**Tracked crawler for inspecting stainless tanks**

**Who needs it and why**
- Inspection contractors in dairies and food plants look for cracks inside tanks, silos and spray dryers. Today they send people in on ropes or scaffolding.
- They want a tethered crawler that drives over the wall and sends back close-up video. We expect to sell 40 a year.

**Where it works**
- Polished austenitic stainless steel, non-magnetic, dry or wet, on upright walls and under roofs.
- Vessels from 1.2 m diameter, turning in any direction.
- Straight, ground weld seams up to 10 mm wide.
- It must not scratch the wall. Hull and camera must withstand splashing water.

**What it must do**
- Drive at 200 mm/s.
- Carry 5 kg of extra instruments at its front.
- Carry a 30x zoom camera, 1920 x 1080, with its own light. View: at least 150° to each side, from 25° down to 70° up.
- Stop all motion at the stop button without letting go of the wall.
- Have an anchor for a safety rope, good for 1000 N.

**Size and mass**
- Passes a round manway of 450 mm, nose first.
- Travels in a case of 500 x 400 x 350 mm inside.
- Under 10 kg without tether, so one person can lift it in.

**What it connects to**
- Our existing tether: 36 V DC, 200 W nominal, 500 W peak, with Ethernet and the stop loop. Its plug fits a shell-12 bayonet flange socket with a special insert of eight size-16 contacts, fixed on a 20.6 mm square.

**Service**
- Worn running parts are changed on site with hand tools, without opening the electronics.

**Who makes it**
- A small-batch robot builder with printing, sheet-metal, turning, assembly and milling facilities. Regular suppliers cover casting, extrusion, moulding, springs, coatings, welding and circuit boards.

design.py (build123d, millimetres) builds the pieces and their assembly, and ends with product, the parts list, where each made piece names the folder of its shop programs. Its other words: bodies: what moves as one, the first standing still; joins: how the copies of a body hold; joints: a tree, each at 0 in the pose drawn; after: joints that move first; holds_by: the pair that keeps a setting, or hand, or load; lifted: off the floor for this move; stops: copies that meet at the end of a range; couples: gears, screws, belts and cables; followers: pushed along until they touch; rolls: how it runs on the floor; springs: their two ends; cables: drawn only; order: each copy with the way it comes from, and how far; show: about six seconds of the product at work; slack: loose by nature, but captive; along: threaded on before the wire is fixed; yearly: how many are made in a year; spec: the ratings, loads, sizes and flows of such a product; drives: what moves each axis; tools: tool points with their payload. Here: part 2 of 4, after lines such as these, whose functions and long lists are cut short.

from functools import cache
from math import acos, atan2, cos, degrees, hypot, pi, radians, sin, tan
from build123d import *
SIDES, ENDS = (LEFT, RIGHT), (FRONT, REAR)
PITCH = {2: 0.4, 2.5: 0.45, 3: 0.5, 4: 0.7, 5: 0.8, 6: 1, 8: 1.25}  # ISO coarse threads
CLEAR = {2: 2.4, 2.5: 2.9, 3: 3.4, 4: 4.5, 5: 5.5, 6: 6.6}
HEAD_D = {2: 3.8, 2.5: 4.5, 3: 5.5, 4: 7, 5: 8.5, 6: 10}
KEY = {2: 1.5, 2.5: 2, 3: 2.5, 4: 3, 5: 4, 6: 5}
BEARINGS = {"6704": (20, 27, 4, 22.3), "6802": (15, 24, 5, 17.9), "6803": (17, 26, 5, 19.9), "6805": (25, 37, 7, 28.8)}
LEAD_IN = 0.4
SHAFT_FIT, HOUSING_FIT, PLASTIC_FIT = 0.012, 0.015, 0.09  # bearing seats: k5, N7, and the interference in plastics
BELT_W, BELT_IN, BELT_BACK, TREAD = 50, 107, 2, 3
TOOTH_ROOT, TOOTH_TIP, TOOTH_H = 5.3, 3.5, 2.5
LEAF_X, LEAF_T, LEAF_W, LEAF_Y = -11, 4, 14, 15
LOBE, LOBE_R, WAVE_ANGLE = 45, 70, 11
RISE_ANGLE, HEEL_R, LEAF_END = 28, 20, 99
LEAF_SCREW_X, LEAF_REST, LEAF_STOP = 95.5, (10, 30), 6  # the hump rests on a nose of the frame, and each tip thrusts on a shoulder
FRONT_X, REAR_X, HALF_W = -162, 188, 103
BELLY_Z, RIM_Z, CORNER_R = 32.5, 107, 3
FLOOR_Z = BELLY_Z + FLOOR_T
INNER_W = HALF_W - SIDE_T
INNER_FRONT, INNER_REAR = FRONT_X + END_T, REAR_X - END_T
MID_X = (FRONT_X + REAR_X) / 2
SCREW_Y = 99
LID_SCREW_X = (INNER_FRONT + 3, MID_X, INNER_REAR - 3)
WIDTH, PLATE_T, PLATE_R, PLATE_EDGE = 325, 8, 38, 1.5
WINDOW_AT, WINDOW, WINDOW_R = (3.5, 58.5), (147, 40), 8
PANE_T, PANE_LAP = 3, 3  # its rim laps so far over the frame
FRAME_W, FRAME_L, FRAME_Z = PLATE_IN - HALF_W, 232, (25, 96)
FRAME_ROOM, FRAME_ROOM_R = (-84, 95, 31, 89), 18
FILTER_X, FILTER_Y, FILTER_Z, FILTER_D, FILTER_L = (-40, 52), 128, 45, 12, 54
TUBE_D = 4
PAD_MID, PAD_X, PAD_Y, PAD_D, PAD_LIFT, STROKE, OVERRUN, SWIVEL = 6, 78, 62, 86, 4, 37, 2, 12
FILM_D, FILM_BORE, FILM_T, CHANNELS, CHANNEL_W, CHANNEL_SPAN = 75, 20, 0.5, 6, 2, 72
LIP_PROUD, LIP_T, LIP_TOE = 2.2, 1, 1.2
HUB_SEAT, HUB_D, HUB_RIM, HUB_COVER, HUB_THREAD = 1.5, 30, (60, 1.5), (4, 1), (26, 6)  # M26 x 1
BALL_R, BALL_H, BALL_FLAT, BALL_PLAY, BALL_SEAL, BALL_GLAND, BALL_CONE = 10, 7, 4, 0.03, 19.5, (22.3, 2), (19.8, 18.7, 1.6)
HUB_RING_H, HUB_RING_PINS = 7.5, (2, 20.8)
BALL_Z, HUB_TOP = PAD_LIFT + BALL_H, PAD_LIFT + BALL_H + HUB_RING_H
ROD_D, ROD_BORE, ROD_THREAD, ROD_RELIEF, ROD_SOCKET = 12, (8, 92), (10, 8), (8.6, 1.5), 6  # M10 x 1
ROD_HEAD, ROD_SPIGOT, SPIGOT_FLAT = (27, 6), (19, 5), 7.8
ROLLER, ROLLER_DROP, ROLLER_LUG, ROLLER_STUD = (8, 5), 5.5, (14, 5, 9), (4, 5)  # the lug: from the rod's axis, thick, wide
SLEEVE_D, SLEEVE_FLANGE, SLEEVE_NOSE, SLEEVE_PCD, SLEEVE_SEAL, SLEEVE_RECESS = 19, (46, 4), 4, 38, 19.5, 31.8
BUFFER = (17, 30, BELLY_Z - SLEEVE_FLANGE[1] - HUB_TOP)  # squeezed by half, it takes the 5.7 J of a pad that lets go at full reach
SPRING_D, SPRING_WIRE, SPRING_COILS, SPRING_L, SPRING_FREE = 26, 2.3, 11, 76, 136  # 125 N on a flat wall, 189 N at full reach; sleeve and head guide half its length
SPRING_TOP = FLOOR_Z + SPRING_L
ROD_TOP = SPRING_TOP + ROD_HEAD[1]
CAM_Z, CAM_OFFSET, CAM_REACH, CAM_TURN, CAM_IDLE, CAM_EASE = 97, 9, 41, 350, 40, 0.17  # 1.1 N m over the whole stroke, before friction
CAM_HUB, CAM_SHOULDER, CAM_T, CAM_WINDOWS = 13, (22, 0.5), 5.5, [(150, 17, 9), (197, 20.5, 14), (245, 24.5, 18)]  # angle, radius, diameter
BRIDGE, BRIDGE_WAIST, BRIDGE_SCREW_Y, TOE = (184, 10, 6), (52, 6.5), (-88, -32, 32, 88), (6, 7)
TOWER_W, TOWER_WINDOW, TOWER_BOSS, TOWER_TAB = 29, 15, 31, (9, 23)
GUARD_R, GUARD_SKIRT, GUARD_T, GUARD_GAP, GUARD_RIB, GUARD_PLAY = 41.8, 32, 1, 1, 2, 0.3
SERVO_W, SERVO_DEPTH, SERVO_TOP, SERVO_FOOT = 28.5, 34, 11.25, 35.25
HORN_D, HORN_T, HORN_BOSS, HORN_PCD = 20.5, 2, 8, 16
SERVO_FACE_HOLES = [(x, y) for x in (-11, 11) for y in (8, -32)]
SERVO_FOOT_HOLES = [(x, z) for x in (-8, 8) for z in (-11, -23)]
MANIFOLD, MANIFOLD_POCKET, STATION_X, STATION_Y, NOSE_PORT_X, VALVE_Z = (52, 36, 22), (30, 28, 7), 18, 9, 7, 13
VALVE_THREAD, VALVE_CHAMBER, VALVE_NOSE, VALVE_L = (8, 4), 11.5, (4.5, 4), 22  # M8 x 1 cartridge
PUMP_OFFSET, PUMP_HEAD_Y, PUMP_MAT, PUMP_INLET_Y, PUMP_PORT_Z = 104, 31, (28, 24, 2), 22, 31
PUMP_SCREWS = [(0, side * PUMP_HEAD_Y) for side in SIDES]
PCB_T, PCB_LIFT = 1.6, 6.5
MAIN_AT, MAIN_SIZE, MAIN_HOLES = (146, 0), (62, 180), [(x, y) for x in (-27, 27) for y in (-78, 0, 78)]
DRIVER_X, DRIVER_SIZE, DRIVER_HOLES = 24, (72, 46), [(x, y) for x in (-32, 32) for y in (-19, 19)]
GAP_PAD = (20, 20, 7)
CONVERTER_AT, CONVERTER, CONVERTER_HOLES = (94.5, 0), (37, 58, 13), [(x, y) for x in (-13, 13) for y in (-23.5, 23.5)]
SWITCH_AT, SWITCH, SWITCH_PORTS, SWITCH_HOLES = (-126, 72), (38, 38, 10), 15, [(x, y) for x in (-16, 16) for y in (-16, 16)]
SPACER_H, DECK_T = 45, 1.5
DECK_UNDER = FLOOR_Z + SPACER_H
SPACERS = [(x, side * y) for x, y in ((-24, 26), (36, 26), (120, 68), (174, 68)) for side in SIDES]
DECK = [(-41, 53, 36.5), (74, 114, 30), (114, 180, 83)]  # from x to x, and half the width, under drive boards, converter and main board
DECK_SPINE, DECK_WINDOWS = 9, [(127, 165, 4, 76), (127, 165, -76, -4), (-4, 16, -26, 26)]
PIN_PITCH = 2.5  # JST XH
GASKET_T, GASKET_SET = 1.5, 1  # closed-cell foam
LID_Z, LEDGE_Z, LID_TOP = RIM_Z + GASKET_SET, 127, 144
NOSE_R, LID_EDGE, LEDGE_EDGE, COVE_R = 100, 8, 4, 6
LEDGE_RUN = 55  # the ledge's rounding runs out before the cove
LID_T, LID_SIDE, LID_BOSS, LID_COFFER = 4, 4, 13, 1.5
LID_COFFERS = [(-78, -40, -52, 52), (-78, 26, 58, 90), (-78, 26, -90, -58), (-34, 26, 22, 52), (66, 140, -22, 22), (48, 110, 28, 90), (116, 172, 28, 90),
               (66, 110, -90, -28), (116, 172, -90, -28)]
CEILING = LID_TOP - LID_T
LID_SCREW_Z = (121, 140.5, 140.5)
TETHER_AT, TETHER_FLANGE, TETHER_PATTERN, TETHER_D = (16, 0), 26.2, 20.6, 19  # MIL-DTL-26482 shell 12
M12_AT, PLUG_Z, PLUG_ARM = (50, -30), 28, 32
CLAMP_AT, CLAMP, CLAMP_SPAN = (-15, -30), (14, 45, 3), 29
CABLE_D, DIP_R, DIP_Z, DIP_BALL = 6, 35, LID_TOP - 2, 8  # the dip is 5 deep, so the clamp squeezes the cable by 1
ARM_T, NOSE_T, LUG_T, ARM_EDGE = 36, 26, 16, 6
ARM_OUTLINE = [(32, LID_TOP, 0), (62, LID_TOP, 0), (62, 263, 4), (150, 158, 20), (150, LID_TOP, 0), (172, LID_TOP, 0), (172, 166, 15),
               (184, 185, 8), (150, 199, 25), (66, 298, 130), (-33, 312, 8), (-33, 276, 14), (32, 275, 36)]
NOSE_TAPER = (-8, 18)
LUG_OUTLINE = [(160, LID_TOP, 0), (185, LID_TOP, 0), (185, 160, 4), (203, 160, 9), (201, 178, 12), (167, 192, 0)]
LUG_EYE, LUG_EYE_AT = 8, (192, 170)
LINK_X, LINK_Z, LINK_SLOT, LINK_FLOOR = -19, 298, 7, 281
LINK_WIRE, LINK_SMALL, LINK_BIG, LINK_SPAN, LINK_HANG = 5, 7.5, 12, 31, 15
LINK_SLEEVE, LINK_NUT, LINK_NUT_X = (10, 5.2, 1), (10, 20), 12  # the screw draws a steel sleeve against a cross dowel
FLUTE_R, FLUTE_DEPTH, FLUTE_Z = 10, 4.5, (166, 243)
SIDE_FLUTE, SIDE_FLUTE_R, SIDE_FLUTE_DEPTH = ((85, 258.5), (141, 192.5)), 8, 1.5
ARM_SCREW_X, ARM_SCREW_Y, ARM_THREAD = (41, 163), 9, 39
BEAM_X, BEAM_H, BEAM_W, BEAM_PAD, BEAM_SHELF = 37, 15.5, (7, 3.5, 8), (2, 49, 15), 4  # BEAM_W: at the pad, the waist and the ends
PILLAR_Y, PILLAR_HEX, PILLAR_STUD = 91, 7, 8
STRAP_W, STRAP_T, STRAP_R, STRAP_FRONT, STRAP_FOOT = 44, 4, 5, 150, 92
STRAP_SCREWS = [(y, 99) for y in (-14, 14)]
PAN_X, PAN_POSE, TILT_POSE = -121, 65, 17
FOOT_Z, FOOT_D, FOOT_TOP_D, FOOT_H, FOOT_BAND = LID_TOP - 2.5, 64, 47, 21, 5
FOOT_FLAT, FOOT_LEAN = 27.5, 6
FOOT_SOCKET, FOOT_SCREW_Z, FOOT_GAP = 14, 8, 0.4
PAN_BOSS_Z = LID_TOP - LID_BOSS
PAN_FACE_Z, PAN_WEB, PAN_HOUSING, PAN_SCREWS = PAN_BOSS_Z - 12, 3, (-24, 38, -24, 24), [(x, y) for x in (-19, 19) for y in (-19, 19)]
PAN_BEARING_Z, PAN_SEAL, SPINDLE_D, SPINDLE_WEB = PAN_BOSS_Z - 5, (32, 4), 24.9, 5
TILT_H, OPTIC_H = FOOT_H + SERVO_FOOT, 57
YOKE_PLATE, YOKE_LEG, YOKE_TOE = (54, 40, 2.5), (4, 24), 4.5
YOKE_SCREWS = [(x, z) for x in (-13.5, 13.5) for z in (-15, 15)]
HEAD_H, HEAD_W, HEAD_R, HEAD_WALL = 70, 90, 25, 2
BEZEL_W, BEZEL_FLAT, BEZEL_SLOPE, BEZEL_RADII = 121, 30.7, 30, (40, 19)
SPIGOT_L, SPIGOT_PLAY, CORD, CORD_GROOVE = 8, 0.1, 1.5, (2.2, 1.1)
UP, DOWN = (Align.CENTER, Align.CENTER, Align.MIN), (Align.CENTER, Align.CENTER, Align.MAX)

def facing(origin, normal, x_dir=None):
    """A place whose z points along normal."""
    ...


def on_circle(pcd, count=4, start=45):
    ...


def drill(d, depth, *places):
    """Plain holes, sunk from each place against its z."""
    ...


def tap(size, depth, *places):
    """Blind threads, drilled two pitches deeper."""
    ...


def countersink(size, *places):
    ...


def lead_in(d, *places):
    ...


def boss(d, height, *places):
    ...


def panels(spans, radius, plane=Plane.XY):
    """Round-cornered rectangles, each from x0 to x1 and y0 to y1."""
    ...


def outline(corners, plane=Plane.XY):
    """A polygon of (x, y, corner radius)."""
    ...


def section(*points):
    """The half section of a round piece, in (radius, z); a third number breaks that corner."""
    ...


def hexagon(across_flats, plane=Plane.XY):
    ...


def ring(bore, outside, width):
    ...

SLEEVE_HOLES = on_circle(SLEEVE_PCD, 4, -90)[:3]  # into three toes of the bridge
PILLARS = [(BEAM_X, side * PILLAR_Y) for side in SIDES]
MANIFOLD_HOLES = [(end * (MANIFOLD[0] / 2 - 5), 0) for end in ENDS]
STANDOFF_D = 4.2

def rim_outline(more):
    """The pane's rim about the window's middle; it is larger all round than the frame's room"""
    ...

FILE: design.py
def make_pane():
    """Flush in the side plate, whose screws clamp its rim on the frame all round."""
    length, height = WINDOW
    with BuildPart() as part:
        extrude(rim_outline(0), PANE_T)
        with BuildSketch():
            RectangleRounded(length - 0.4, height - 0.4, WINDOW_R - 0.2)
        extrude(amount=PLATE_T)
        with BuildSketch():
            RectangleRounded(length - 4, height - 4, WINDOW_R - 2)
        extrude(amount=PLATE_T - PANE_T, mode=Mode.SUBTRACT)
    return part.part


def leaf_path():
    """The belt spring's middle line from its hump outward: (length, radius, turn) for each straight and bend."""
    wave, rise = radians(WAVE_ANGLE), radians(RISE_ANGLE)
    slope = (LOBE - 2 * LOBE_R * sin(wave)) / cos(wave)
    climb = FRAME_Z[0] - LEAF_T - (TREAD + BELT_BACK + TOOTH_H)
    flank = (climb - (LOBE_R + HEEL_R) * (1 - cos(rise))) / sin(rise)
    tab = LEAF_END - LOBE - (LOBE_R + HEEL_R) * sin(rise) - flank * cos(rise)
    return [(0, LOBE_R, -WAVE_ANGLE), (slope, LOBE_R, WAVE_ANGLE + RISE_ANGLE), (flank, HEEL_R, -RISE_ANGLE), (tab, 0, 0)]


def leaf_hump():
    """Height of the middle line at the hump, above the floor."""
    wave = radians(WAVE_ANGLE)
    return TREAD + BELT_BACK + TOOTH_H + LEAF_T / 2 + 2 * LOBE_R * (1 - cos(wave)) + leaf_path()[1][0] * sin(wave)


def make_belt_spring():
    """Formed hot over a form. Its origin is the middle of the hump."""
    with BuildPart() as part:
        with BuildLine(Plane.XZ) as middle:
            at, way = Vector(0, 0), Vector(1, 0)
            for length, radius, turn in leaf_path():
                if length:
                    at = Line(at, at + way * length) @ 1
                if turn:
                    bend = JernArc(at, way, radius, turn)
                    at, way = bend @ 1, bend % 1
        with BuildSketch(Plane.YZ):
            Rectangle(LEAF_W, LEAF_T)
        sweep(path=middle.wire())
        mirror(about=Plane.YZ)
        with BuildSketch():
            with Locations((-LEAF_SCREW_X, 0), (LEAF_SCREW_X, 0)):
                Circle(CLEAR[3] / 2)
        extrude(amount=FRAME_Z[0], both=True, mode=Mode.SUBTRACT)
    return part.part


# ---------------------------------------------------------------- Suction pads, all
def make_pad_disc():
    """Moulded on its hub and its face. Its thin, soft lip stands proud, so that it meets a curved wall first and lies over scratches; its toe turns up, to ride on to a seam."""
    rim, film, bore, (lap, cover) = PAD_D / 2, FILM_D / 2, FILM_BORE / 2, HUB_COVER
    flange, top, heel = HUB_RIM[0] / 2, HUB_SEAT + HUB_RIM[1], PAD_D / 2 - LIP_TOE
    with BuildPart() as part:
        revolve(section((bore, FILM_T), (film, FILM_T), (film, 0), (heel - 0.5, -LIP_PROUD), (heel, -LIP_PROUD), (rim, 0.7 - LIP_PROUD), (rim, 0.2 + LIP_T - LIP_PROUD),
                        (heel - 0.3, LIP_T - LIP_PROUD), (film, HUB_SEAT), (flange + cover, top + cover), (flange - lap, top + cover), (flange - lap, top), (flange, top),
                        (flange, HUB_SEAT), (bore, HUB_SEAT)))
    return part.part


def make_pad_face():
    """It bears the pad's load on the wall, and its channels spread the vacuum to the lip. Its back is etched, for the rubber to bond."""
    with BuildPart() as part:
        with BuildSketch():
            Circle(FILM_D / 2)
            Circle(FILM_BORE / 2, mode=Mode.SUBTRACT)
            with PolarLocations(0, CHANNELS // 2, angular_range=180):
                SlotOverall(CHANNEL_SPAN, CHANNEL_W, mode=Mode.SUBTRACT)
        extrude(amount=FILM_T)
    return part.part


def make_pad_hub():
    """The lower half of the rod's ball joint, with the gland for its O-ring; z = 0 is the ball's centre."""
    (flange, thick), (size, length), (gland, deep), (mouth, throat, cone) = HUB_RIM, HUB_THREAD, BALL_GLAND, BALL_CONE
    low, core = HUB_SEAT - BALL_H, size / 2 - 0.5
    with BuildPart() as part:
        revolve(section((throat / 2, low), (flange / 2, low), (flange / 2, low + thick), (HUB_D / 2, low + thick), (HUB_D / 2, HUB_RING_H, LEAD_IN), (size / 2, HUB_RING_H),
                        (size / 2, HUB_RING_H - length), (core, HUB_RING_H - length), (core, 0), (gland / 2, 0), (gland / 2, -deep), (mouth / 2, -deep), (throat / 2, -deep - cone)))
    return part.part


def make_hub_ring():
    """The upper half of the ball joint, which bears the spring's pull; it is screwed home in the hub with a pin spanner. The rod meets its mouth at the end of the swivel."""
    (size, length), (pin, pcd) = HUB_THREAD, HUB_RING_PINS
    mouth, pilot = ROD_D / 2 / cos(radians(SWIVEL)) + HUB_RING_H * tan(radians(SWIVEL)), size / 2 - 0.7
    with BuildPart() as part:
        revolve(section((mouth, 0), (pilot, 0), (pilot, HUB_RING_H - length), (size / 2, HUB_RING_H - length), (size / 2, HUB_RING_H), (mouth, HUB_RING_H)))
        Sphere(BALL_R + BALL_PLAY, mode=Mode.SUBTRACT)
        drill(pin, pin, *[(x, y, HUB_RING_H) for x, y in on_circle(pcd, 2, 0)])
    return part.part


ROD_L = ROD_TOP - BALL_Z


def make_pad_rod():
    """Hollow from its ball, z = 0, to the M5 port in its top. A key in its mouth screws it into its head."""
    (bore, deep), (size, length), (neck, relief) = ROD_BORE, ROD_THREAD, ROD_RELIEF
    r, shoulder = ROD_D / 2 - 0.04, ROD_L - length
    mouth = facing((0, 0, -BALL_FLAT), (0, 0, -1))
    with BuildPart() as part:
        Sphere(BALL_R)
        split(bisect_by=Plane.XY.offset(-BALL_FLAT))
        revolve(section((0, 0), (r, 0), (r, shoulder, 0.3), (neck / 2, shoulder), (neck / 2, shoulder + relief), (size / 2, shoulder + relief), (size / 2, ROD_L, 0.7), (0, ROD_L)))
        drill(bore, deep, mouth)
        with Locations((0, 0, deep - BALL_FLAT)):
            Cone(bore / 2, 0, bore / 2 / tan(radians(70)), align=UP, mode=Mode.SUBTRACT)
        extrude(hexagon(bore + 0.05, Plane.XY.offset(-BALL_FLAT)), ROD_SOCKET, mode=Mode.SUBTRACT)
        drill(5, 5.5, (0, 0, ROD_L))
        drill(5 - PITCH[5], ROD_L, (0, 0, ROD_L))
    return part.part


ROLLER_SEAT = facing((sum(ROLLER_LUG[:2]), 0, CAM_Z - ROLLER_DROP - SPRING_TOP), (1, 0, 0), (0, 1, 0))


def make_rod_head():
    """The spring's upper seat, z = 0. Its lug hangs down beside the spring, carries the roller, and runs between the guard's ribs."""
    (head, thick), (spigot, pilot), (out, lug_t, lug_w), (size, length) = ROD_HEAD, ROD_SPIGOT, ROLLER_LUG, ROD_THREAD
    with BuildPart() as part:
        with BuildSketch() as plan:
            Circle(head / 2)
            Rectangle(out + lug_t, lug_w, align=(Align.MIN, Align.CENTER))
            fillet([corner for corner in plan.vertices() if 0 < corner.X < out], 3.2)
        extrude(amount=thick)
        with BuildSketch():
            Circle(spigot / 2)
            with Locations((SPIGOT_FLAT, 0)):
                Rectangle(spigot, spigot, align=(Align.MIN, Align.CENTER), mode=Mode.SUBTRACT)
        extrude(amount=-pilot)
        with Locations((out, 0, 0)):
            Box(lug_t, lug_w, lug_w / 2 - ROLLER_SEAT.position.Z, align=(Align.MIN, Align.CENTER, Align.MAX))
        drill(size, thick + pilot, (0, 0, thick))
        drill(ROD_D, pilot, (0, 0, thick - length))
        drill(ROLLER_STUD[0], lug_t, ROLLER_SEAT)
    return part.part


def make_roller_stud():
    """z = 0 lies on the head's lug."""
    r, length, end = ROLLER_STUD[0] / 2, ROLLER_STUD[1], ROLLER[1] + 1
    with BuildPart() as part:
        revolve(section((0, -length), (r, -length, LEAD_IN), (r, 0), (3.2, 0), (3.2, 0.45), (2.2, 0.45), (2.2, end - 0.45), (3.2, end - 0.45), (3.2, end), (0, end)))
        extrude(hexagon(2, Plane.XY.offset(end)), -1.5, mode=Mode.SUBTRACT)
    return part.part


WIPER_Z, WIPER_GROOVE = -2, (2, 1.2)


def make_guide_sleeve():
    """Screwed up against the belly, z = 0, on an O-ring. Its nose holds the buffer, and the rod's head stops on its top."""
    bore, nose, (flange, thick), (wide, deep) = ROD_D / 2, BUFFER[0] / 2 + 0.2, SLEEVE_FLANGE, WIPER_GROOVE
    top, low = SPRING_TOP - ROD_SPIGOT[1] - STROKE - OVERRUN - BELLY_Z, -thick - SLEEVE_NOSE
    with BuildPart() as part:
        revolve(section((bore, low, LEAD_IN), (nose, low, LEAD_IN), (nose, -thick), (flange / 2, -thick), (flange / 2, 0), (SLEEVE_D / 2, 0), (SLEEVE_D / 2, top, LEAD_IN), (bore, top, LEAD_IN),
                        (bore, WIPER_Z + wide / 2), (bore + deep, WIPER_Z + wide / 2), (bore + deep, WIPER_Z - wide / 2), (bore, WIPER_Z - wide / 2)))
        with BuildSketch():
            Circle(SLEEVE_RECESS / 2)
            Circle(SLEEVE_SEAL / 2, mode=Mode.SUBTRACT)
        extrude(amount=-CORD_GROOVE[1], mode=Mode.SUBTRACT)
        drill(CLEAR[3], thick, *SLEEVE_HOLES)
    return part.part


def make_pad_spring():
    return ring(SPRING_D - 2 * SPRING_WIRE, SPRING_D, SPRING_L)


CAM_SCREWS, CAM_BEARINGS = on_circle(HORN_PCD, 4, 0)[1:], (0.5, CAM_HUB - BEARINGS["6704"][2])


def cam_lift(turn):
    """The rod's travel after so many degrees. It is steeper at first, where the spring is weaker, so the torque stays even."""
    share = (turn - CAM_IDLE) / (CAM_TURN - CAM_IDLE)
    return STROKE * share * (1 + CAM_EASE * (1 - share))


def cam_point(turn):
    """Where the roller, which runs down beside the cam's axis, touches the cam after so many degrees."""
    roller = lambda turn: Vector(CAM_OFFSET, -ROLLER_DROP - cam_lift(turn)).rotate(Axis.Z, turn)
    return roller(turn) + (roller(turn + 0.01) - roller(turn - 0.01)).normalized().rotate(Axis.Z, 90) * ROLLER[0] / 2


def make_cam():
    """A snail on the servo's horn. Its hub runs in two 6704, so that the servo gives torque only. At rest its notch lies so far above the roller that only the buffer stops the pad."""
    seat, (shoulder, step) = (BEARINGS["6704"][0] + SHAFT_FIT) / 2, CAM_SHOULDER
    back, front = CAM_HUB + step, CAM_HUB + step + CAM_T
    screws = [(x, y, front) for x, y in CAM_SCREWS]
    with BuildPart() as part:
        revolve(section((0, 0), (seat, 0, LEAD_IN), (seat, CAM_HUB), (shoulder / 2, CAM_HUB), (shoulder / 2, back), (0, back)))
        with BuildSketch(Plane.XY.offset(back)) as snail:
            with BuildLine():
                spiral = Spline([cam_point(turn) for turn in range(CAM_IDLE - 12, CAM_TURN + 4, 5)])
                notch = TangentArc(spiral @ 0, ((spiral @ 1).X, -2.5), tangent=-(spiral % 0))
                Line(notch @ 1, spiral @ 1)
            make_face()
            fillet(snail.vertices().sort_by(Axis.Y)[0], 1)
            for angle, radius, d in CAM_WINDOWS:
                with PolarLocations(radius, 1, angle):
                    Circle(d / 2, mode=Mode.SUBTRACT)
        extrude(amount=CAM_T)
        drill(HORN_BOSS, CAM_HUB - 2, facing((0, 0, 0), (0, 0, -1)))
        drill(2.2, front, *screws)
        drill(4, front - CAM_HUB, *screws)
    return part.part


def make_mirrored_cam():
    with BuildPart() as part:
        add(mirror(make_cam(), Plane.YZ, mode=Mode.PRIVATE))
    return part.part


CAM_SEAT = BEARINGS["6704"][1] + 0.01  # both outer rings slip into one bore, the first against its shoulder
CAM_X, CAM_H = PAD_Y - CAM_OFFSET, CAM_Z - FLOOR_Z
CAM_AXES = [(side * CAM_X, CAM_H) for side in SIDES]
PAD_SERVO_SCREWS = [(x + across, y + down) for x, y in CAM_AXES for across, down in SERVO_FACE_HOLES if down < 0]
TOES = [(side * PAD_Y + across, CAM_REACH - inward) for side in SIDES for inward, across in SLEEVE_HOLES]
GUARD_SCREWS = [facing((x, y + TOWER_TAB[1], BRIDGE[2] / 2), (0, 1, 0)) for x, y in CAM_AXES]


def make_pad_bridge():
    """A rib across the floor: y up from the floor, z from the servos toward the pads. Each of its towers has a cam's bearings,
    and three toes by which the sleeve's screws close the spring's force."""
    (length, rail, thick), (waist, low), (tab, top) = BRIDGE, BRIDGE_WAIST, TOWER_TAB
    half, nose, fronts = TOWER_W / 2, HORN_T + CAM_HUB, [(x, y, HORN_T + CAM_HUB) for x, y in CAM_AXES]
    tower = [(half, rail, 3.2), (half, CAM_H + 14, 5), (tab / 2, CAM_H + 16, 3.2), (tab / 2, CAM_H + top, 0)]
    flank = [(length / 2, 0, 0), (length / 2, rail, 2), *[(CAM_X + x, y, r) for x, y, r in tower], *[(CAM_X - x, y, r) for x, y, r in reversed(tower)],
             (waist / 2 + 2, rail, 2), (waist / 2 - 2, low, 3.2)]
    with BuildPart() as part:
        with BuildSketch():
            add(outline(flank + [(-x, y, r) for x, y, r in reversed(flank)]))
            add(panels([(x - TOWER_WINDOW / 2, x + TOWER_WINDOW / 2, rail, y - 19) for x, y in CAM_AXES], 6.2), mode=Mode.SUBTRACT)
        extrude(amount=thick)
        boss(TOWER_BOSS, nose, *CAM_AXES)
        for x, reach in TOES:
            with Locations((x, 0)):
                Box(*TOE, reach + TOE[0] / 2, align=(Align.CENTER, Align.MIN, Align.MIN))
        drill(BEARINGS["6704"][1] - 2, nose, *fronts)
        drill(CAM_SEAT, CAM_HUB - CAM_BEARINGS[0], *fronts)
        lead_in(CAM_SEAT, *fronts)
        drill(CLEAR[2.5], thick, *[(x, y, thick) for x, y in PAD_SERVO_SCREWS])
        tap(3, 7, *[facing((x, 0, thick / 2), (0, -1, 0)) for x in BRIDGE_SCREW_Y])
        tap(3, 5, *GUARD_SCREWS)
        drill(3, TOE[1], *[facing((x, 0, reach), (0, -1, 0)) for x, reach in TOES])
    return part.part


GUARD_EAR = 2


def make_cam_guard():
    """Two hoods that are lowered over a bridge's cams and stand on its toes, in the bridge's axes. The leads lie in the trough between them."""
    (out, lug_t, lug_w), (tab, top), t = ROLLER_LUG, TOWER_TAB, GUARD_T
    back, front = HORN_T + CAM_HUB + CAM_SHOULDER[1] - GUARD_GAP, HORN_T + CAM_HUB + CAM_SHOULDER[1] + CAM_T + GUARD_GAP
    lugs, slot, high = [(side * PAD_Y, TOE[1]) for side in SIDES], lug_w + GUARD_PLAY, ROD_TOP + BUFFER[2] - SLEEVE_NOSE - FLOOR_Z - TOE[1]

    def hoods(inset, z):
        with BuildSketch(Plane.XY.offset(z)) as sketch:
            with Locations(*CAM_AXES):
                Circle(GUARD_R - inset)
                Rectangle(2 * (GUARD_SKIRT - inset), CAM_H - TOE[1], align=(Align.CENTER, Align.MAX))
        return sketch.sketch

    standing = (Align.CENTER, Align.MIN, Align.MIN)
    with BuildPart() as part:
        extrude(hoods(0, back - t), front - back + 2 * t)
        with Locations((0, DECK_UNDER - FLOOR_Z - 2, back - t)):
            Box(2 * CAM_X, 1.5, front - back + 2 * t, align=standing)
        extrude(hoods(t, back), front - back, mode=Mode.SUBTRACT)
        with Locations(*[(x, y, front) for x, y in lugs]):
            Box(slot + 2 * GUARD_RIB, high, CAM_REACH - out - front, align=standing)
            Box(slot, high, CAM_REACH - out - front, align=standing, mode=Mode.SUBTRACT)
        with BuildSketch(Plane.XY.offset(back)):
            with Locations(*[(x, 0) for x, _ in CAM_AXES]):
                SlotCenterToCenter(2 * CAM_H, TOWER_BOSS + 0.6, rotation=90)
        extrude(amount=-t, mode=Mode.SUBTRACT)
        with Locations(*[(x, y + top) for x, y in CAM_AXES]):
            Box(2 * tab, GUARD_EAR, back, align=standing)
        drill(CLEAR[3], GUARD_EAR, *[screw * Pos(0, 0, GUARD_EAR) for screw in GUARD_SCREWS])
    return part.part


def on_deck(centre, holes):
    return [(centre[0] + x, centre[1] + y) for x, y in holes]


DRIVERS = [(PAD_MID + end * DRIVER_X, 0) for end in ENDS]
STANDOFFS = on_deck(MAIN_AT, MAIN_HOLES) + [spot for at in DRIVERS for spot in on_deck(at, [(y, x) for x, y in DRIVER_HOLES])]


def make_deck():
    """It carries the boards, and spreads the heat of converter and motor bridges; its spine passes between the rear cams."""
    (x0, x1, front), (x2, x3, middle), (_, x4, rear) = DECK
    flank = [(x0, front, 3), (x1, front, 3), (x1, DECK_SPINE, 2), (x2, DECK_SPINE, 2), (x2, middle, 3), (x3, middle, 3), (x3, rear, 3), (x4, rear, 3)]
    with BuildPart() as part:
        with BuildSketch():
            add(outline([(x, -y, r) for x, y, r in flank] + flank[::-1]))
            add(panels(DECK_WINDOWS, 6), mode=Mode.SUBTRACT)
            for d, spots in ((CLEAR[3], SPACERS + on_deck(CONVERTER_AT, CONVERTER_HOLES)), (STANDOFF_D, STANDOFFS)):
                with Locations(*spots):
                    Circle(d / 2, mode=Mode.SUBTRACT)
        extrude(amount=DECK_T)
    return part.part


# ---------------------------------------------------------------- Vacuum system
STATIONS = [(end, side) for end in ENDS for side in SIDES]
PAD_PORTS = [facing((end * NOSE_PORT_X, side * MANIFOLD[1] / 2, VALVE_Z), (0, side, 0)) for end, side in STATIONS]
VALVE_PORTS = [facing((end * MANIFOLD[0] / 2, side * STATION_Y, VALVE_Z), (end, 0, 0)) for end, side in STATIONS]
SENSOR_PORTS = [Pos(end * NOSE_PORT_X, side * STATION_Y, MANIFOLD[2]) for end, side in STATIONS]
PUMP_PORTS = [facing((end * STATION_X, side * STATION_Y, MANIFOLD[2]), (0, 0, 1), (end, 0, 0)) for end, side in STATIONS]
FITTING_L, ELBOW = 15, (8, 14)  # the elbow's tube: height and reach


def make_manifold():
    """Four separate ways, one for each pad: port and sensor at the valve's nose, and the pump's check valve on its chamber"""
    (length, width, height), (long, wide, hollow) = MANIFOLD, MANIFOLD_POCKET
    core, (size, deep) = 5 - PITCH[5], VALVE_THREAD
    with BuildPart() as part:
        Box(length, width, height, align=UP)
        extrude(panels([(-long / 2, long / 2, -wide / 2, wide / 2)], 5.5), hollow, mode=Mode.SUBTRACT)
        drill(5, 5.5, *PAD_PORTS, *SENSOR_PORTS, *PUMP_PORTS)
        drill(size, deep + 1.5, *VALVE_PORTS)
        drill(size - 1, VALVE_CHAMBER, *VALVE_PORTS)
        with Locations(*[port * Pos(0, 0, -VALVE_CHAMBER) for port in VALVE_PORTS]):
            Cone(0, (size - 1) / 2, (size - 1) / 2 / tan(radians(70)), align=DOWN, mode=Mode.SUBTRACT)  # the drill's point leads the nose in
        drill(VALVE_NOSE[0], length / 2 - NOSE_PORT_X + 3, *VALVE_PORTS)
        drill(core, width / 2 - STATION_Y, *PAD_PORTS)
        drill(core, height - VALVE_Z, *SENSOR_PORTS, *PUMP_PORTS)
        tap(3, 9, *[facing(spot, (0, 0, -1)) for spot in MANIFOLD_HOLES])
    return part.part


def make_fitting():
    with BuildPart() as part:
        extrude(hexagon(8), 4)
        revolve(section((0, -4), (2.5, -4), (2.5, 1), (4, 1), (4, FITTING_L - 2), (3, FITTING_L - 2), (3, FITTING_L - 1), (3.8, FITTING_L - 1), (3.8, FITTING_L), (0, FITTING_L)))
        drill(2.5, FITTING_L + 4, (0, 0, FITTING_L))
        drill(4.1, 10, (0, 0, FITTING_L))
    return part.part


def make_elbow():
    """A swivel elbow on an M5 stud; its tube leaves along +x. The check valve has the same outside."""
    high, reach = ELBOW
    mouth = facing((reach, 0, high), (1, 0, 0))
    with BuildPart() as part:
        extrude(hexagon(7), 3)
        revolve(section((0, -4), (2.5, -4), (2.5, 1), (3.4, 1), (3.4, high + 4.2, 1), (0, high + 4.2)))
        with Locations(mouth):
            Cylinder(4, reach - 4, align=DOWN)
            Cylinder(3, reach, align=DOWN)
        drill(2.5, high + 5.5, facing((0, 0, -4), (0, 0, -1)))
        drill(2.4, reach, mouth)
        drill(4.1, 8, mouth)
    return part.part


def make_release_valve():
    """Without current it joins its nose, the pad, to its side port, the pump. With current it shuts the side port, and vents the pad through its coil."""
    (size, deep), (nose, nose_l) = VALVE_THREAD, VALVE_NOSE
    tip, side_port = -VALVE_CHAMBER - nose_l, STATION_X - MANIFOLD[0] / 2
    with BuildPart() as part:
        extrude(hexagon(10), 4)
        revolve(section((0, tip), (nose / 2 - 0.01, tip, LEAD_IN), (nose / 2 - 0.01, 0.5 - VALVE_CHAMBER), (1.8, 0.5 - VALVE_CHAMBER), (1.8, -deep), (size / 2, -deep), (size / 2, 4),
                        (6, 4), (6, VALVE_L, 0.6), (0, VALVE_L)))
        drill(1.6, side_port + 1 - tip, facing((0, 0, tip), (0, 0, -1)))
        drill(1.6, size, facing((size / 2, 0, side_port), (1, 0, 0)), facing((0, size / 2, side_port), (0, 1, 0)))
        drill(1.6, 3, (0, 0, VALVE_L))
    return part.part


def make_vacuum_sensor():
    with BuildPart() as part:
        extrude(hexagon(8), 3)
        revolve(section((0, -4), (2.5, -4), (2.5, 3), (5, 3), (5, 15, 0.6), (0, 15)))
        drill(1.5, 6, facing((0, 0, -4), (0, 0, -1)))
    return part.part


PUMP_INLETS = [facing((22, side * PUMP_INLET_Y, PUMP_PORT_Z), (1, 0, 0)) for side in SIDES]
PUMP_OUTLETS = [facing((0, side * (PUMP_HEAD_Y + 20), PUMP_PORT_Z), (0, side, 0)) for side in SIDES]


def make_pump():
    """Diaphragm pump: a motor between two crank cases, each under a head with two barbs."""
    with BuildPart() as part:
        with Locations(*PUMP_SCREWS):
            Box(*PUMP_MAT[:2], 26, align=UP)
        extrude(panels([(-15, 15, y - 13, y + 13) for _, y in PUMP_SCREWS], 2, Plane.XY.offset(26)), 10)
        boss(25, 2 * PUMP_HEAD_Y, facing((0, -PUMP_HEAD_Y, 13), (0, 1, 0)))
        with Locations(*PUMP_INLETS, *PUMP_OUTLETS):
            Cylinder(1.5, 7, align=DOWN)
        drill(1.8, 9, *PUMP_INLETS, *PUMP_OUTLETS)
        drill(3, 7, *[facing(spot, (0, 0, -1)) for spot in PUMP_SCREWS])
    return part.part


def make_pump_mat():
    with BuildPart() as part:
        with BuildSketch():
            RectangleRounded(*PUMP_MAT[:2], 2)
            Circle(CLEAR[3] / 2, mode=Mode.SUBTRACT)
        extrude(amount=PUMP_MAT[2])
    return part.part


FILTER_MOUTH = 11


def make_filter():
    """A bowl between two push-in ends; its origin is its middle."""
    r, end, tube = FILTER_D / 2, FILTER_L / 2, TUBE_D / 2 + 0.05
    with BuildPart() as part:
        revolve(section((r - 1.5, 0), (r, 0), (r, 12), (r - 0.5, 12), (r - 0.5, 15), (r - 1.5, 15), (r - 1.5, 16), (r, 16), (r, end - 2.5, 0.6), (3.5, end - 2.5), (3.5, end - 1.2),
                        (5, end - 1.2), (5, end), (tube, end), (tube, end - FILTER_MOUTH), (1.5, end - FILTER_MOUTH), (1.5, 11), (r - 1.5, 11)))
        mirror(about=Plane.XY)
    return part.part


def make_filter_clip():
    """Its axis is the filter's; it opens toward the window, along +x."""
    foot = FILTER_Z - FRAME_ROOM[2]
    with BuildPart() as part:
        with BuildSketch():
            Circle(FILTER_D / 2 + 1.4)
            with Locations((0, -foot)):
                Rectangle(8, foot, align=(Align.CENTER, Align.MIN))
            Circle(FILTER_D / 2, mode=Mode.SUBTRACT)
            Polygon((0, -FILTER_D / 2 + 0.6), (FILTER_D, -FILTER_D / 2 + 0.6), (FILTER_D, FILTER_D / 2 - 0.6), (0, FILTER_D / 2 - 0.6), align=None, mode=Mode.SUBTRACT)
        extrude(amount=7, both=True)
        drill(3, 7, facing((0, -foot, 0), (0, -1, 0)))
    return part.part


def make_saddle():
    """A screw-on mount for the tie round the tubes."""
    with BuildPart() as part:
        Box(10, 9, 5, align=UP)
        drill(CLEAR[3], 5, (0, 0, 5))
    return part.part

# ---------------------------------------------------------------- Electrics, all
def bare_board(size, holes):
    with BuildPart() as part:
        with BuildSketch():
            RectangleRounded(*size, 2)
            with Locations(*holes):
                Circle(1.6, mode=Mode.SUBTRACT)
        extrude(amount=PCB_T)
    return part.part


def make_main_board():
    return bare_board(MAIN_SIZE, MAIN_HOLES)


def make_drive_board():
    return bare_board(DRIVER_SIZE, DRIVER_HOLES)


def make_converter():
    with BuildPart() as part:
        extrude(panels([(-CONVERTER[0] / 2, CONVERTER[0] / 2, -CONVERTER[1] / 2, CONVERTER[1] / 2)], 2), CONVERTER[2])
        with Locations(*[(0, side * 22, CONVERTER[2]) for side in SIDES]):
            Box(20, 8, 6, align=UP)
        drill(3, 6, *[facing(spot, (0, 0, -1)) for spot in CONVERTER_HOLES])
    return part.part


def make_ethernet_switch():
    with BuildPart() as part:
        add(bare_board(SWITCH[:2], SWITCH_HOLES))
        Box(14, 14, PCB_T + 1.5, align=UP)
        with Locations(*[(end * SWITCH_PORTS, 0) for end in (-1, 1)]):
            Box(6, 24, SWITCH[2], align=UP)
        with Locations(*[(0, side * SWITCH_PORTS) for side in SIDES]):
            Box(16, 6, SWITCH[2], align=UP)
    return part.part


def make_gap_pad():
    """It leads a motor bridge's heat from its board into the deck."""
    with BuildPart() as part:
        Box(*GAP_PAD, align=UP)
    return part.part


# ---------------------------------------------------------------- Lid and rope arm
LID_SCREWS = [(x, side * SCREW_Y, z) for x, z in zip(LID_SCREW_X, LID_SCREW_Z) for side in SIDES]
TETHER_SCREWS = [(TETHER_AT[0] + x * TETHER_PATTERN / 2, TETHER_AT[1] + y * TETHER_PATTERN / 2) for x in (-1, 1) for y in (-1, 1)]
CLAMP_SCREWS = [(CLAMP_AT[0], CLAMP_AT[1] + side * CLAMP_SPAN / 2) for side in SIDES]
ARM_SCREWS = [(x, side * ARM_SCREW_Y) for x in ARM_SCREW_X for side in SIDES]


def platform(out, plane):
    """The raised part of the lid with its round nose, grown by out."""
    front, half = FRONT_X - out, HALF_W + out
    return outline([(front, -half, NOSE_R + out), (REAR_X + out, -half, 0), (REAR_X + out, half, 0), (front, half, NOSE_R + out)], plane)


def lid_room(plane):
    """The inside at the rim; the wall swells at the middle screws."""
    half = HALF_W - LID_SIDE
    return panels([(INNER_FRONT, MID_X - 6, -half, half), (MID_X + 6, INNER_REAR, -half, half), (INNER_FRONT + 20, INNER_REAR - 20, 6 - half, half - 6)], 16, plane)


LEDGE_EDGES = [((FRONT_X - 1, side * (HALF_W + 1)), end) for side in SIDES for end in ((FRONT_X - 1, side * (HALF_W - LEDGE_RUN)), (FRONT_X + LEDGE_RUN, side * (HALF_W + 1)))]


def ledge_round(start, end):
    """What a corner-rounding cutter with a pilot of 2 takes off the ledge between two points."""
    way, r = Vector(end) - Vector(start), LEDGE_EDGE
    across = Plane((*end, LEDGE_Z - LID_Z), x_dir=way.cross(Vector(0, 0, 1)), z_dir=-way)
    with BuildPart() as part:
        with BuildSketch(across) as half:
            Rectangle(r + 1, r, align=(Align.MIN, Align.MAX))
            with Locations((r + 1, -r)):
                Circle(r, mode=Mode.SUBTRACT)
        revolve(axis=Axis(end, (0, 0, 1)))
        extrude([half.sketch.face(), half.sketch.face().rotate(Axis(end, (0, 0, 1)), 180)], way.length, dir=-way.normalized())
    return part.part


def make_lid():
    """Its origin lies in its underside. HDPE stands for UHMWPE"""
    plan = [(FRONT_X, REAR_X, -HALF_W, HALF_W)]
    top, under = LID_TOP - LID_Z, PAN_BOSS_Z - LID_Z
    from_below = lambda x, y, z: facing((x, y, z), (0, 0, -1))
    with BuildPart() as raised:
        extrude(platform(COVE_R + 1, Plane.XY), LEDGE_Z - LID_Z)
        extrude(platform(0, Plane.XY), top)
        fillet(raised.edges().group_by(Axis.Z)[-1], LID_EDGE)
        fillet(raised.faces().filter_by(Axis.Z).sort_by(Axis.Z)[1].inner_wires()[0].edges(), COVE_R)
        extrude(platform(COVE_R, Plane.XY), top, mode=Mode.INTERSECT)
        extrude(panels(plan, CORNER_R), top, mode=Mode.INTERSECT)
    with BuildPart() as part:
        with Locations((MID_X, 0)):
            Box(REAR_X - FRONT_X, 2 * HALF_W, LEDGE_Z - LID_Z, align=UP)
        fillet(part.edges().filter_by(Axis.Z), CORNER_R)
        add([ledge_round(*run) for run in LEDGE_EDGES], mode=Mode.SUBTRACT)
        add(raised)
        # The hollow, with thick places over the pan bearing and under the cable clamp
        extrude(lid_room(Plane.XY), LEDGE_Z - LID_T - LID_Z, mode=Mode.SUBTRACT)
        with BuildSketch() as upper:
            add(lid_room(Plane.XY))
            add(platform(-LID_SIDE - 0.25, Plane.XY.shift_origin((0.25, 0))), mode=Mode.INTERSECT)
        extrude(amount=under, mode=Mode.SUBTRACT)
        with BuildSketch():
            add(upper.sketch)
            add(panels([(FRONT_X - 20, PAN_X + 36, -36, 36)], 12), mode=Mode.SUBTRACT)
            fillet([corner for corner in vertices() if corner.X < PAN_X and abs(abs(corner.Y) - 36) < 0.01], 5.5)
            add(panels([(CLAMP_AT[0] - 19, CLAMP_AT[0] + 16.5, CLAMP_AT[1] - 21, CLAMP_AT[1] + 21)], 8), mode=Mode.SUBTRACT)
        extrude(amount=CEILING - LID_Z, mode=Mode.SUBTRACT)
        extrude(panels(LID_COFFERS, 11, Plane.XY.offset(CEILING - LID_Z)), LID_COFFER, mode=Mode.SUBTRACT)
        pan = from_below(PAN_X, 0, under)
        drill(BEARINGS["6805"][1] + 0.1, PAN_BEARING_Z + BEARINGS["6805"][2] - PAN_BOSS_Z, pan)
        drill(PAN_SEAL[0] + 1, 3, pan)
        drill(PAN_SEAL[0], 3 + PAN_SEAL[1], pan)
        drill(BEARINGS["6805"][0] + 2, LID_BOSS, pan)
        drill(FOOT_D + 2 * FOOT_GAP, LID_TOP - FOOT_Z + FOOT_GAP, (PAN_X, 0, top))
        drill(4, 7.5, *[from_below(PAN_X + x, y, under) for x, y in PAN_SCREWS])
        drill(CLEAR[3], top, *[(x, y, top) for x, y, _ in LID_SCREWS], *[(x, y, top) for x, y in TETHER_SCREWS])
        for x, y, z in LID_SCREWS:
            drill(6, LID_TOP - z, (x, y, top))
        drill(CLEAR[6], LID_T, *[(x, y, top) for x, y in ARM_SCREWS])
        drill(TETHER_D + 0.5, LID_T, (*TETHER_AT, top))
        drill(12, LID_T, (*M12_AT, top))  # M12 x 1 for the camera socket
        drill(5, 9, *[(x, y, top) for x, y in CLAMP_SCREWS])
        with Locations(Location((*CLAMP_AT, DIP_Z - LID_Z + 1 + DIP_R), (90, 0, 0))):
            Torus(DIP_R, DIP_BALL / 2, mode=Mode.SUBTRACT)  # the camera cable dips under its clamp
            Cylinder(DIP_R, DIP_BALL, mode=Mode.SUBTRACT)
    return part.part


def make_gasket():
    with BuildPart() as part:
        with BuildSketch():
            add(panels([(FRONT_X, REAR_X, -HALF_W, HALF_W)], CORNER_R))
            add(panels([(INNER_FRONT, INNER_REAR, 1 - INNER_W, INNER_W - 1)], 6), mode=Mode.SUBTRACT)
            with Locations(*[(x, y) for x, y, _ in LID_SCREWS]):
                Circle(CLEAR[3] / 2, mode=Mode.SUBTRACT)
        extrude(amount=GASKET_T)
    return part.part


def on_rim(edge, body):
    """Whether two faces meet at an angle along this edge."""
    first, second = (face.normal_at(edge @ 0.5) for face in body.faces() if edge in face.edges())
    return first.dot(second) < 0.9


ARM_PLANE = Plane((0, 0, -LID_TOP), x_dir=(1, 0, 0), z_dir=(0, -1, 0))
NOSE_X, LEG_X = min(x for x, _, _ in ARM_OUTLINE), ARM_OUTLINE[0][0]


def flute(radius, start, end):
    """The room that a ball sweeps between two points."""
    way = Vector(end) - Vector(start)
    with BuildPart() as part:
        with BuildSketch(Plane(start, x_dir=way, z_dir=way.cross(Vector(1, 1, 1)))):
            with Locations((way.length / 2, 0)):
                SlotCenterToCenter(way.length, 2 * radius)
            split(bisect_by=Plane.XZ)
        revolve(axis=Axis(start, way))
    return part.part


def arm_flutes():
    """Radius and ends of the tether's flute in the front leg and of those in the flanks of the rear one."""
    front, flank = LEG_X + FLUTE_DEPTH - FLUTE_R, ARM_T / 2 - SIDE_FLUTE_DEPTH + SIDE_FLUTE_R
    return [(FLUTE_R, *[(front, 0, z - LID_TOP) for z in FLUTE_Z]),
            *[(SIDE_FLUTE_R, *[(x, side * flank, z - LID_TOP) for x, z in SIDE_FLUTE]) for side in SIDES]]


def make_rope_arm():
    """Its origin lies in the lid's top. HDPE stands for UHMWPE"""
    slim, full = NOSE_TAPER
    pin = facing((NOSE_X, 0, LINK_Z - LID_TOP), (-1, 0, 0))
    with BuildPart() as lug:
        extrude(outline(LUG_OUTLINE, ARM_PLANE), LUG_T / 2, both=True)
        drill(LUG_EYE, LUG_T, facing((LUG_EYE_AT[0], LUG_T / 2, LUG_EYE_AT[1] - LID_TOP), (0, 1, 0)))
    with BuildPart() as part:
        extrude(outline(ARM_OUTLINE, ARM_PLANE), ARM_T / 2, both=True)
        with BuildSketch():  # the nose is slimmer than the legs
            with BuildLine():
                Line((NOSE_X - 1, NOSE_T / 2), (slim, NOSE_T / 2))
                first = TangentArc((slim, NOSE_T / 2), ((slim + full) / 2, (NOSE_T + ARM_T) / 4), tangent=(1, 0))
                TangentArc(first @ 1, (full, ARM_T / 2), tangent=first % 1)
                Polyline((full, ARM_T / 2), (full, ARM_T), (NOSE_X - 1, ARM_T), (NOSE_X - 1, NOSE_T / 2))
            make_face()
            mirror(about=Plane.XZ)
        extrude(amount=200, mode=Mode.SUBTRACT)
        fillet([edge for edge in part.edges() if edge.center().Z > 1 and edge.bounding_box().size.Y < NOSE_T / 2 and on_rim(edge, part.part)], ARM_EDGE)
        add(lug)
        add([flute(*sizes) for sizes in arm_flutes()], mode=Mode.SUBTRACT)
        extrude(panels([(LINK_X - LINK_SLOT / 2, LINK_X + LINK_SLOT / 2, LINK_FLOOR, LINK_FLOOR + 50)], 3.2, ARM_PLANE), ARM_T, both=True, mode=Mode.SUBTRACT)
        drill(LINK_SLEEVE[0], LINK_NUT_X - NOSE_X, pin)
        drill(CLEAR[5], LINK_NUT_X + LINK_NUT[0] / 2 + 2 - NOSE_X, pin)
        drill(LINK_NUT[0] + 0.1, (ARM_T + LINK_NUT[1]) / 2, facing((LINK_NUT_X, ARM_T / 2, LINK_Z - LID_TOP), (0, 1, 0)))
        countersink(5, pin)
        tap(6, ARM_THREAD, *[facing((x, y, 0), (0, 0, -1)) for x, y in ARM_SCREWS])
    return part.part


def make_rope_link():
    """A pear-shaped ring; its small end lies at the origin."""
    taper = degrees(acos((LINK_BIG - LINK_SMALL) / LINK_SPAN))
    with BuildPart() as part:
        with BuildLine() as wire:
            small = CenterArc((0, 0), LINK_SMALL + 0.1, 180 - taper, 2 * taper)
            big = CenterArc((LINK_SPAN, 0), LINK_BIG + 0.1, 180 + taper, 360 - 2 * taper)
            Line(small @ 1, big @ 0)
            Line(big @ 1, small @ 0)
        with BuildSketch(Plane(small @ 0, z_dir=small % 0)):
            Circle(LINK_WIRE / 2)
        sweep(path=wire.wire())
    return part.part


def make_link_sleeve():
    """The link swings on it, and it spreads the rope's pull in the arm; z = 0 is the top of the screw's head"""
    outside, bore, sunk = LINK_SLEEVE
    r, end, cone = outside / 2 - 0.02, NOSE_X - LINK_NUT_X + LINK_NUT[0] / 2, 1.12 * 5
    with BuildPart() as part:
        revolve(section((bore / 2, end), (r, end, LEAD_IN), (r, -sunk), (cone - sunk, -sunk), (bore / 2, bore / 2 - cone)))
    return part.part


def make_link_nut():
    """A cross dowel along y, with its slot toward +y"""
    d, length = LINK_NUT
    with BuildPart() as part:
        Cylinder(d / 2, length, rotation=(90, 0, 0))
        drill(5, d, facing((-d / 2, 0, 0), (-1, 0, 0)))
        with Locations((0, length / 2, 0)):
            Box(d, 3, 1.2, mode=Mode.SUBTRACT)
    return part.part


def make_anchor_beam():
    """It lies across the lid's underside, z = 0, below the arm's front foot; its shelf takes the tether socket's screws"""
    (root, waist, end), (shelf, back, half) = BEAM_W, BEAM_PAD
    run = [(waist / 2, PILLAR_Y - 14, 6), (end / 2, PILLAR_Y - 5, 3), (end / 2, PILLAR_Y + end / 2, 3)]
    flank = [(back, half, 3), (BEAM_X + root / 2, half, 5.2), *[(BEAM_X + x, y, r) for x, y, r in run], *[(BEAM_X - x, y, r) for x, y, r in reversed(run)],
             (BEAM_X - root / 2, half, 5.2), (shelf, half, 3)]
    with BuildPart() as part:
        extrude(outline(flank + [(x, -y, r) for x, y, r in reversed(flank)]), BEAM_H, dir=(0, 0, -1))
        with Locations((BEAM_X - root / 2, 0, -BEAM_SHELF)):
            Box(back, 4 * half, BEAM_H, align=(Align.MAX, Align.CENTER, Align.MAX), mode=Mode.SUBTRACT)
        drill(CLEAR[6], BEAM_H, *ARM_SCREWS[:2])
        drill(TETHER_D + 0.5, BEAM_SHELF, TETHER_AT)
        drill(3, BEAM_SHELF, *TETHER_SCREWS)
        tap(4, PILLAR_STUD + 2, *[facing((x, y, -BEAM_H), (0, 0, -1)) for x, y in PILLARS])
    return part.part


PILLAR_L = CEILING - BEAM_H - FLOOR_Z


def make_pillar():
    with BuildPart() as part:
        extrude(hexagon(PILLAR_HEX), PILLAR_L)
        boss(4, PILLAR_STUD, (0, 0, PILLAR_L))
        drill(4, 12, facing((0, 0, 0), (0, 0, -1)))
    return part.part


def make_strap():
    """It lies under the lid and takes the rope's pull from the arm's rear foot to the rear wall"""
    foot = STRAP_FOOT - CEILING
    with BuildPart() as part:
        extrude(outline([(STRAP_FRONT, 0, 0), (STRAP_FRONT, -STRAP_T, 0), (INNER_REAR - STRAP_T, -STRAP_T, STRAP_R), (INNER_REAR - STRAP_T, foot, 0),
                         (INNER_REAR, foot, 0), (INNER_REAR, 0, STRAP_R + STRAP_T)], Plane.XZ), STRAP_W / 2, both=True)
        drill(CLEAR[6], STRAP_T, *ARM_SCREWS[2:])
        drill(4, STRAP_T, *[facing((INNER_REAR, y, z - CEILING), (1, 0, 0)) for y, z in STRAP_SCREWS])
    return part.part


def make_tether_socket():
    with BuildPart() as part:
        with BuildSketch():
            RectangleRounded(TETHER_FLANGE, TETHER_FLANGE, 3)
        extrude(amount=2)
        revolve(section((0, -16), (TETHER_D / 2, -16, 0.5), (TETHER_D / 2, 13, 0.4), (TETHER_D / 2 - 1.5, 13), (TETHER_D / 2 - 1.5, 4), (0, 4)))
        boss(2, 1.4, *[facing((x, y, 10), (x, y, 0)) for x, y in on_circle(TETHER_D - 0.4, 3, 0)])
        boss(1.6, 7, *[(x, y, 4) for x, y in on_circle(10, 8, 0)])
        drill(3.2, 2, *[(x - TETHER_AT[0], y - TETHER_AT[1], 2) for x, y in TETHER_SCREWS])
    return part.part


def make_camera_socket():
    with BuildPart() as part:
        extrude(panels([(-8, 8, -8, 8)], 1), 2)
        revolve(section((0, -10), (6, -10), (6, 1), (7.5, 1), (7.5, 9, 0.6), (6, 9), (6, 3), (0, 3)))
    return part.part


def make_plug_nut():
    with BuildPart() as part:
        revolve(section((0, 3), (6, 3), (6, 13), (7.5, 13, 0.5), (7.5, 19, 0.5), (0, 19)))
        with Locations((0, 0, 13)), PolarLocations(7.6, 24):
            Box(0.6, 0.6, 6, rotation=(0, 0, 45), align=UP, mode=Mode.SUBTRACT)
    return part.part


def make_plug_body():
    """An angled head with a flat on each flank, and a stepped boot."""
    top = PLUG_Z + 7.5
    with BuildPart() as part:
        revolve(section((0, 19), (7.3, 19), (7.3, top, 1), (0, top)))
        with Locations(*[(0, side * 7.7, 21) for side in SIDES]):
            Box(10, 2, top, align=UP, mode=Mode.SUBTRACT)
        with Locations(facing((0, 0, PLUG_Z), (-1, 0, 0))):
            Cylinder(6.6, 17, align=UP)
            Cone(6.4, 5.4, PLUG_ARM, align=UP)
        with Locations((-8.5, 0, PLUG_Z)):
            Box(17, 8, 7.2, align=UP)
        with Locations(*[facing((-x, 0, PLUG_Z), (-1, 0, 0)) for x in (18, 23)]):
            Torus(6.2, 0.8, mode=Mode.SUBTRACT)
        drill(CABLE_D, 5, facing((-PLUG_ARM, 0, PLUG_Z), (-1, 0, 0)))
    return part.part


def make_cable_clamp():
    width, length, thick = CLAMP
    with BuildPart() as part:
        with BuildSketch():
            RectangleRounded(width, length, 2.5)
            SlotOverall(12, 4, rotation=90, mode=Mode.SUBTRACT)
            with Locations(*[(0, side * CLAMP_SPAN / 2) for side in SIDES]):
                Circle(CLEAR[4] / 2, mode=Mode.SUBTRACT)
        extrude(amount=thick)
    return part.part


# ---------------------------------------------------------------- Pan and tilt
@cache
def make_servo():
    foot = [facing((x, -SERVO_FOOT, z), (0, -1, 0)) for x, z in SERVO_FOOT_HOLES]
    flank = [facing((side * SERVO_W / 2, y, z), (side, 0, 0)) for side in SIDES for y in (-4, -28) for z in (-11, -23)]
    back = [facing((x, y, -SERVO_DEPTH), (0, 0, -1)) for x, y in SERVO_FACE_HOLES]
    with BuildPart() as part:
        with Locations((0, (SERVO_TOP - SERVO_FOOT) / 2)):
            Box(SERVO_W, SERVO_TOP + SERVO_FOOT, SERVO_DEPTH, align=DOWN)
        chamfer(part.edges().filter_by(Axis.Z).group_by(Axis.Y)[-1], 2.2)
        chamfer(part.edges().filter_by(Axis.Z).group_by(Axis.Y)[0], 1)
        with Locations(*[(side * SERVO_W / 2, 0, z) for side in SIDES for z in (-8.5, -25.5)]):
            Box(0.6, 80, 0.4, mode=Mode.SUBTRACT)  # seams of the case
        with Locations((0, -12, -SERVO_DEPTH)):
            Box(SERVO_W, 7.5, 6, mode=Mode.SUBTRACT)
        with Locations(*[(side * SERVO_W / 2, -14.5, -SERVO_DEPTH) for side in SIDES]):
            Box(12, 12.5, 16, mode=Mode.SUBTRACT)  # bus sockets
        drill(2.5, 5, *foot, *[(x, y, 0) for x, y in SERVO_FACE_HOLES])
        drill(2.5, 2.5, *flank)
        boss(0.7, 5, *[facing((side * (SERVO_W / 2 - 1), -14.5 + k * PIN_PITCH, 8 - SERVO_DEPTH), (0, 0, -1)) for side in SIDES for k in (-1, 0, 1)])  # their pins
        drill(4.8, 2.2, *back)
        with Locations(*back):  # the heads of the case's screws
            Cylinder(HEAD_D[2] / 2, 2.2, align=DOWN)
            add(extrude(hexagon(KEY[2]), -1.2, mode=Mode.PRIVATE), mode=Mode.SUBTRACT)
        drill(HORN_D + 0.1, 3.1, (0, 0, 0), facing((0, 0, -SERVO_DEPTH), (0, 0, -1)))
    return part.part


@cache
def make_horn():
    """The output disc; the idler disc on the servo's back is alike."""
    with BuildPart() as part:
        revolve(section((2.5, -3), (HORN_D / 2, -3), (HORN_D / 2, HORN_T), (HORN_BOSS / 2 - 0.02, HORN_T), (HORN_BOSS / 2 - 0.02, HORN_T + 2, 0.3), (2.5, HORN_T + 2)))
        drill(2, HORN_T + 3, *[(x, y, HORN_T) for x, y in on_circle(HORN_PCD, 8, 0)])
    return part.part


TILT_SCREWS = [(x, z + SERVO_DEPTH / 2) for x, z in SERVO_FOOT_HOLES]
PAN_SERVO_SCREWS = [(-y, x) for x, y in SERVO_FACE_HOLES]
SPINDLE_Z, SPINDLE_FLAT = PAN_FACE_Z + HORN_T, SPINDLE_D / 2 - 0.65
PAN_SEAT = BEARINGS["6805"][1] + 0.01  # the outer ring slips in, and the lid shuts it in


def make_pan_housing():
    """It carries the pan servo and its bearing under the lid"""
    height, seat = PAN_BOSS_Z - PAN_FACE_Z, PAN_SEAT
    with BuildPart() as part:
        extrude(panels([PAN_HOUSING], 6), PAN_WEB)
        with BuildSketch() as plan:
            Circle(seat / 2 + 2)
            with PolarLocations(0, 2, 45, 180):
                SlotCenterToCenter(2 * hypot(*PAN_SCREWS[0]), 7)
            fillet(plan.vertices().sort_by_distance((0, 0))[:8], 5.2)
        extrude(amount=height)
        drill(seat, PAN_BOSS_Z - PAN_BEARING_Z, (0, 0, height))
        lead_in(seat, (0, 0, height))
        drill(seat - 4, height - PAN_WEB, (0, 0, height))
        drill(HORN_D + 1, height, (0, 0, height))
        drill(CLEAR[2.5], PAN_WEB, *[(x, y, PAN_WEB) for x, y in PAN_SERVO_SCREWS])
        drill(CLEAR[3], height, *[(x, y, height) for x, y in PAN_SCREWS])
    return part.part


def make_pan_spindle():
    """Its bearing is pressed on before it meets the servo, and passes freely over the seal's track"""
    r, shoulder, top = (BEARINGS["6805"][0] + SHAFT_FIT) / 2, PAN_BEARING_Z - SPINDLE_Z, FOOT_Z + FOOT_SOCKET - SPINDLE_Z
    seat_end = shoulder + BEARINGS["6805"][2]
    with BuildPart() as part:
        revolve(section((HORN_BOSS / 2, 0, 0.3), (HORN_D / 2, 0), (HORN_D / 2, shoulder - 1), (r + 1.5, shoulder - 1), (r + 1.5, shoulder), (r, shoulder),
                        (r, seat_end), (SPINDLE_D / 2, seat_end + 0.5), (SPINDLE_D / 2, top, LEAD_IN), (HORN_BOSS / 2, top)))
        drill(4.2, top - SPINDLE_WEB, *[(x, y, top) for x, y in on_circle(HORN_PCD)])
        drill(2.2, SPINDLE_WEB, *[(x, y, SPINDLE_WEB) for x, y in on_circle(HORN_PCD)])
        with Locations((SPINDLE_FLAT, 0, top - FOOT_SOCKET + FOOT_SCREW_Z)):
            Box(2, 20, 6, align=(Align.MIN, Align.CENTER, Align.CENTER), mode=Mode.SUBTRACT)
    return part.part


def make_foot():
    bore = SPINDLE_D / 2 + 0.03
    screws = [facing((x, y, FOOT_SOCKET), (0, 0, -1)) for x, y in TILT_SCREWS]
    rear = facing((FOOT_D / 2, 0, FOOT_SCREW_Z), (1, 0, 0))
    with BuildPart() as part:
        revolve(section((bore, 0, LEAD_IN), (FOOT_D / 2, 0), (FOOT_D / 2, FOOT_BAND), (FOOT_TOP_D / 2, FOOT_H, 0.8), (0, FOOT_H), (0, FOOT_SOCKET), (bore, FOOT_SOCKET)))
        with Locations(Location((-FOOT_FLAT, 0, 0), (0, FOOT_LEAN, 0))):
            Box(20, FOOT_D, 3 * FOOT_H, align=(Align.MAX, Align.CENTER, Align.CENTER), mode=Mode.SUBTRACT)
        drill(CLEAR[2.5], FOOT_H - FOOT_SOCKET, *screws)
        drill(4.8, 3, *screws)
        drill(4, FOOT_D / 2, rear)  # set screw
        drill(5, 7, rear)
    return part.part


YOKE_HOLES = on_circle(HORN_PCD, 4, 0)[:3]


def make_yoke():
    """The U-bracket, in the head's axes; its origin lies on the tilt axis."""
    width, length, thick = YOKE_PLATE
    top, inner, half = OPTIC_H - HEAD_H / 2, SERVO_DEPTH / 2 + HORN_T, YOKE_LEG[1] / 2
    with BuildPart() as part:
        extrude(panels([(-width / 2, width / 2, -length / 2, length / 2)], 3, Plane.XZ.offset(-top)), thick)
        for side in SIDES:
            with BuildSketch(Plane((side * inner, 0, 0), x_dir=(0, 0, -side), z_dir=(side, 0, 0))):
                add(outline([(half, -YOKE_TOE, 4), (half, top, 0), (-half, top, 0), (-half, -YOKE_TOE, 4)]))
                with Locations((0, -YOKE_TOE)):
                    SlotCenterToCenter(2 * YOKE_TOE, HORN_BOSS, rotation=90, mode=Mode.SUBTRACT)
                with Locations(*YOKE_HOLES):
                    Circle(1.1, mode=Mode.SUBTRACT)
            extrude(amount=YOKE_LEG[0])
        drill(CLEAR[3], thick, *[facing((x, top, z), (0, 1, 0)) for x, z in YOKE_SCREWS])
    return part.part


# ---------------------------------------------------------------- Camera head
def bezel_outline(z):
    shoulder = HEAD_H / 2 - (BEZEL_W / 2 - BEZEL_FLAT) * sin(radians(BEZEL_SLOPE)) / cos(radians(BEZEL_SLOPE))
    half = [(BEZEL_FLAT, -HEAD_H / 2, BEZEL_RADII[0]), (BEZEL_W / 2, -shoulder, BEZEL_RADII[1]), (BEZEL_W / 2, shoulder, BEZEL_RADII[1]), (BEZEL_FLAT, HEAD_H / 2, BEZEL_RADII[0])]
    return outline(half + [(-x, -y, r) for x, y, r in half], Plane.XY.offset(z))


def body_outline(inset, z):
    return panels([(inset - HEAD_W / 2, HEAD_W / 2 - inset, inset - HEAD_H / 2, HEAD_H / 2 - inset)], HEAD_R - inset, Plane.XY.offset(z))
